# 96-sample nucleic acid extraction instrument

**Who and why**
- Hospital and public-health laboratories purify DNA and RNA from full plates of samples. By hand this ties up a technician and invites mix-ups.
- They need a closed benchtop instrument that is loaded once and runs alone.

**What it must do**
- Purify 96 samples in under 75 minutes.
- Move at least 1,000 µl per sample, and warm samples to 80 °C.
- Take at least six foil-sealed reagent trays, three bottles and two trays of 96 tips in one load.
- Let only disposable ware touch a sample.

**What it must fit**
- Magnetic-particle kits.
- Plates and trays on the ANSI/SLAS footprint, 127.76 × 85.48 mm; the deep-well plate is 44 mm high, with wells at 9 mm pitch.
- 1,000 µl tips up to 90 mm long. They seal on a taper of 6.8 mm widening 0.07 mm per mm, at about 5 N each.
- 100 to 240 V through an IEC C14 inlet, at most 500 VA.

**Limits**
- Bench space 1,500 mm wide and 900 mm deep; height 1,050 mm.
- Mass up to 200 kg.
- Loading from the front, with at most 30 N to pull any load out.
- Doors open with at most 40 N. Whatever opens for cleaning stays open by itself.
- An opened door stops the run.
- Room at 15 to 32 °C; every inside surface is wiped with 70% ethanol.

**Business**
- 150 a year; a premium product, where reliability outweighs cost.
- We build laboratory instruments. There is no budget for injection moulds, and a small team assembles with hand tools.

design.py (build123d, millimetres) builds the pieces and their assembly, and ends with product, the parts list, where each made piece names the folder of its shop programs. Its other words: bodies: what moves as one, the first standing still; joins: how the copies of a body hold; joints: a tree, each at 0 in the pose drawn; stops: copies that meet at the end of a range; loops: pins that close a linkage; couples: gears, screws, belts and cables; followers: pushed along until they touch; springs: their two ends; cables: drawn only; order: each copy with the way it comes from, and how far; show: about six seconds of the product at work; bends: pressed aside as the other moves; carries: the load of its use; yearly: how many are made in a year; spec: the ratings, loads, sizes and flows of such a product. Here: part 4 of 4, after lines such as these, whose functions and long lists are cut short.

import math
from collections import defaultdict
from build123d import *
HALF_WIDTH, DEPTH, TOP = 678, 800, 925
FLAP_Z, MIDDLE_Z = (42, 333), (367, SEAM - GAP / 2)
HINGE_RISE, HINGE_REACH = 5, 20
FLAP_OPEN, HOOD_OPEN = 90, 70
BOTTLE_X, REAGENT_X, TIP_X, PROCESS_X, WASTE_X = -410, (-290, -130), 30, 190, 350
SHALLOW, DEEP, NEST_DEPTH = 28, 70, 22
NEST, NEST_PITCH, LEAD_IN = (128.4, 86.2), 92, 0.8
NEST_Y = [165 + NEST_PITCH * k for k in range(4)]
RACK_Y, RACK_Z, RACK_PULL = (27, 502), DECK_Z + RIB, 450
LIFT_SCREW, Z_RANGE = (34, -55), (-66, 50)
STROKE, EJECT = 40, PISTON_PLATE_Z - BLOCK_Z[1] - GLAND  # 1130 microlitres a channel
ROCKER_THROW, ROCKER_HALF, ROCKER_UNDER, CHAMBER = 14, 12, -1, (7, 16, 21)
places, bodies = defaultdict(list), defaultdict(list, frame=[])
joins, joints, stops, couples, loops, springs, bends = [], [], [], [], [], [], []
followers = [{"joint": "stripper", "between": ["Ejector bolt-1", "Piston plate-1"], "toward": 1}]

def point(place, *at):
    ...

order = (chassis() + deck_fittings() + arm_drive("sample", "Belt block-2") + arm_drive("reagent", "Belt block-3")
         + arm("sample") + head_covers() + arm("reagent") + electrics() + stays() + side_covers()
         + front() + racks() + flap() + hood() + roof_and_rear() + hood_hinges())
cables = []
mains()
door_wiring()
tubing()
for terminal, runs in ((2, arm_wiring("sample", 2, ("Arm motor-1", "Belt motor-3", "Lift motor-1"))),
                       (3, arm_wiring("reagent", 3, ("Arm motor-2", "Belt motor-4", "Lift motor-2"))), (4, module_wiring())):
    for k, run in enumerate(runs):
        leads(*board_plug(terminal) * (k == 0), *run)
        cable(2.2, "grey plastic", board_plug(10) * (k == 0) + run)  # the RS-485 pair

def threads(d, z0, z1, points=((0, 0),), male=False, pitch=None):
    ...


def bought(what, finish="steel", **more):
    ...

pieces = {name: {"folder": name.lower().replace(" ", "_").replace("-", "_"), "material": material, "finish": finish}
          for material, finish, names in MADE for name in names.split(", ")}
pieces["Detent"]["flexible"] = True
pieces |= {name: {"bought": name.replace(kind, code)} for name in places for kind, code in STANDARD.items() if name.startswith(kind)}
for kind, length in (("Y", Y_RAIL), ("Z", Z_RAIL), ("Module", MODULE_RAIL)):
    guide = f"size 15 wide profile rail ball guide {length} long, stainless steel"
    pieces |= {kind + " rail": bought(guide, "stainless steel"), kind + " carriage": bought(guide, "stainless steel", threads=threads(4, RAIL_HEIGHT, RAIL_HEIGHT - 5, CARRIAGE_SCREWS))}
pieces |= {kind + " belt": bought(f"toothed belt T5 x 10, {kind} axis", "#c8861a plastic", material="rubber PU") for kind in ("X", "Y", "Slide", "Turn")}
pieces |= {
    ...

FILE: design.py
    "Heater foil": bought("foil heater 24 V 120 W with NTC sensor, thermostat and thermal fuse", "#b5651d plastic", grams=15),
    "Barcode reader": bought("barcode reader 24 V 2 W", "aluminium", grams=120),
    "Dosing pump": bought("4-channel syringe pump with spring-closed valves 24 V 20 W", "grey paint", grams=2200),
    "Waste pump": bought("diaphragm liquid pump 24 V 8 W", "black plastic", grams=200),
    "Drain barb": bought("PP hose barb 5 mm, M6", "white plastic", material="PP", threads=threads(6, 0, -12, male=True)),
    "Bulkhead union": bought("PP bulkhead tube union, M12", "white plastic", material="PP", threads=threads(12, 0, -14, male=True, pitch=1)),
    "Processing plate": bought("96 deep-well plate, SBS", "white plastic", material="PP medical", prop=True),
}


def driven(seconds, moves):
    ratios = {couple["follows"]: couple.get("ratio") for couple in couples}
    return {"move": {slide + " motor": mm / ratios[slide] for slide, mm in moves.items()}, "seconds": seconds}


def act(name, joint, end, grip, at, by, curve, start=0, source="worked"):
    return {"act": name, "joint": joint, "from": start, "to": end, "grip": grip, "at": at, "hold": "Base-1", "by": by, "curve": curve, "source": source}


product = {
    "name": "Automated 96-sample nucleic acid extractor",
    "yearly": 150,
    "pieces": pieces, "bodies": bodies, "joins": joins, "joints": joints, "stops": stops, "loops": loops, "couples": couples,
    "springs": springs, "bends": bends, "order": order,
    "followers": followers,
    "cables": cables,
    "carries": [{"on": ["Reagent rack-1"], "newtons": 15}],
    "show": [
        {"move": {"rocker": ROCKER_THROW, "flap": FLAP_OPEN, "hood": HOOD_OPEN}, "light": True, "seconds": 0.8},
        {"move": {"rack 4": 350}, "seconds": 0.6}, {"move": {"rack 4": 0}, "seconds": 0.6},
        driven(1, {"sample x": PROCESS_X - WASTE_X, "sample y": -NEST_PITCH, "module slide": NEST_PITCH, "reagent x": REAGENT_X[1] - BOTTLE_X}),
        driven(0.6, {"sample z": -55, "reagent z": -55, "module lift": 48}),
        driven(0.5, {"pistons": STROKE}),
        driven(0.6, {"sample z": 0, "reagent z": 0, "module lift": 0}),
        driven(1, {"sample x": 0, "sample y": 0, "module slide": 0, "reagent x": 0, "pistons": 0}),
        {"move": {"flap": 0, "hood": 0, "turn motor": -180}, "seconds": 0.8}],
    "spec": {
        "size": [2 * HALF_WIDTH, DEPTH, TOP + 2 * HINGE_RISE], "grams": 170000, "volts": 230, "watts": 450, "hot": {"Heater foil-1": 90},
        "mates": [["Reagent rack-1", "SBS nest"], ["Processing rack-1", "SBS nest"], ["Tip cone-1", "tip cone 1000"], ["Cylinder block-1", "pitch 9"], ["Heater block-1", "pitch 9"]],
        "wetted": ["Needle-1", "Wash well-1"], "meets": ["water", "ethanol"], "range_c": [15, 32],
        "work": [{"drive": "pistons motor", "by": "motor", "out": "pistons", "travel": STROKE + EJECT, "newtons": 520, "rated": 900},
                 {"drive": "sample z motor", "by": "motor", "out": "sample z", "travel": Z_RANGE[1] - Z_RANGE[0], "newtons": 480, "rated": 900}],
        "acts": [
            act("key press", "rocker", ROCKER_THROW, "Rocker-1", point(places["Rocker"][0], 0, -10, 5.5),
                ["Switch spring-1", "Switch spring-2", ["Switch plunger-1", "Contact blade-1"], ["Switch plunger-2", "Contact blade-2"]],
                [[0, 5], [4, 5], [7, 1], [10, -2.5], [13.5, -2.5], [ROCKER_THROW, 3]]),
            act("door", "flap", FLAP_OPEN, "Flap-1", [0, 10, FLAP_Z[1]],
                ["Damper stay tube-1", "Damper stay tube-2", ["Catch magnet-1", "Strike-1"], ["Catch magnet-2", "Strike-2"]], [[0, 30], [0.5, 17], [2, 15], [35, 0], [FLAP_OPEN, -19]]),
            act("drawer", "rack 4", RACK_PULL, "Processing rack-1", [PROCESS_X, RACK_Y[0] + 2, RACK_Z - SHALLOW / 2], [["Detent-4", "Processing rack-1"]], [[0, 8.5], [1, 10], [4, 4.5], [20, 3.5], [RACK_PULL, 3.5]]),
            act("plate in nest", "plate", 0, "Processing plate-1", [PROCESS_X + 61.75, NEST_Y[2], RACK_Z + 12], [], [[40, -0.7], [1, -0.7], [0, 1]], start=40),
            act("lift the hood", "hood", HOOD_OPEN, "Middle panel-1", [0, 10, MIDDLE_Z[0]],
                ["Gas spring tube-1", "Gas spring tube-2", ["Catch magnet-3", "Strike-3"], ["Catch magnet-4", "Strike-4"]], [[0, 30], [0.5, 5.5], [35, -2], [HOOD_OPEN, 1.5]])]},
}
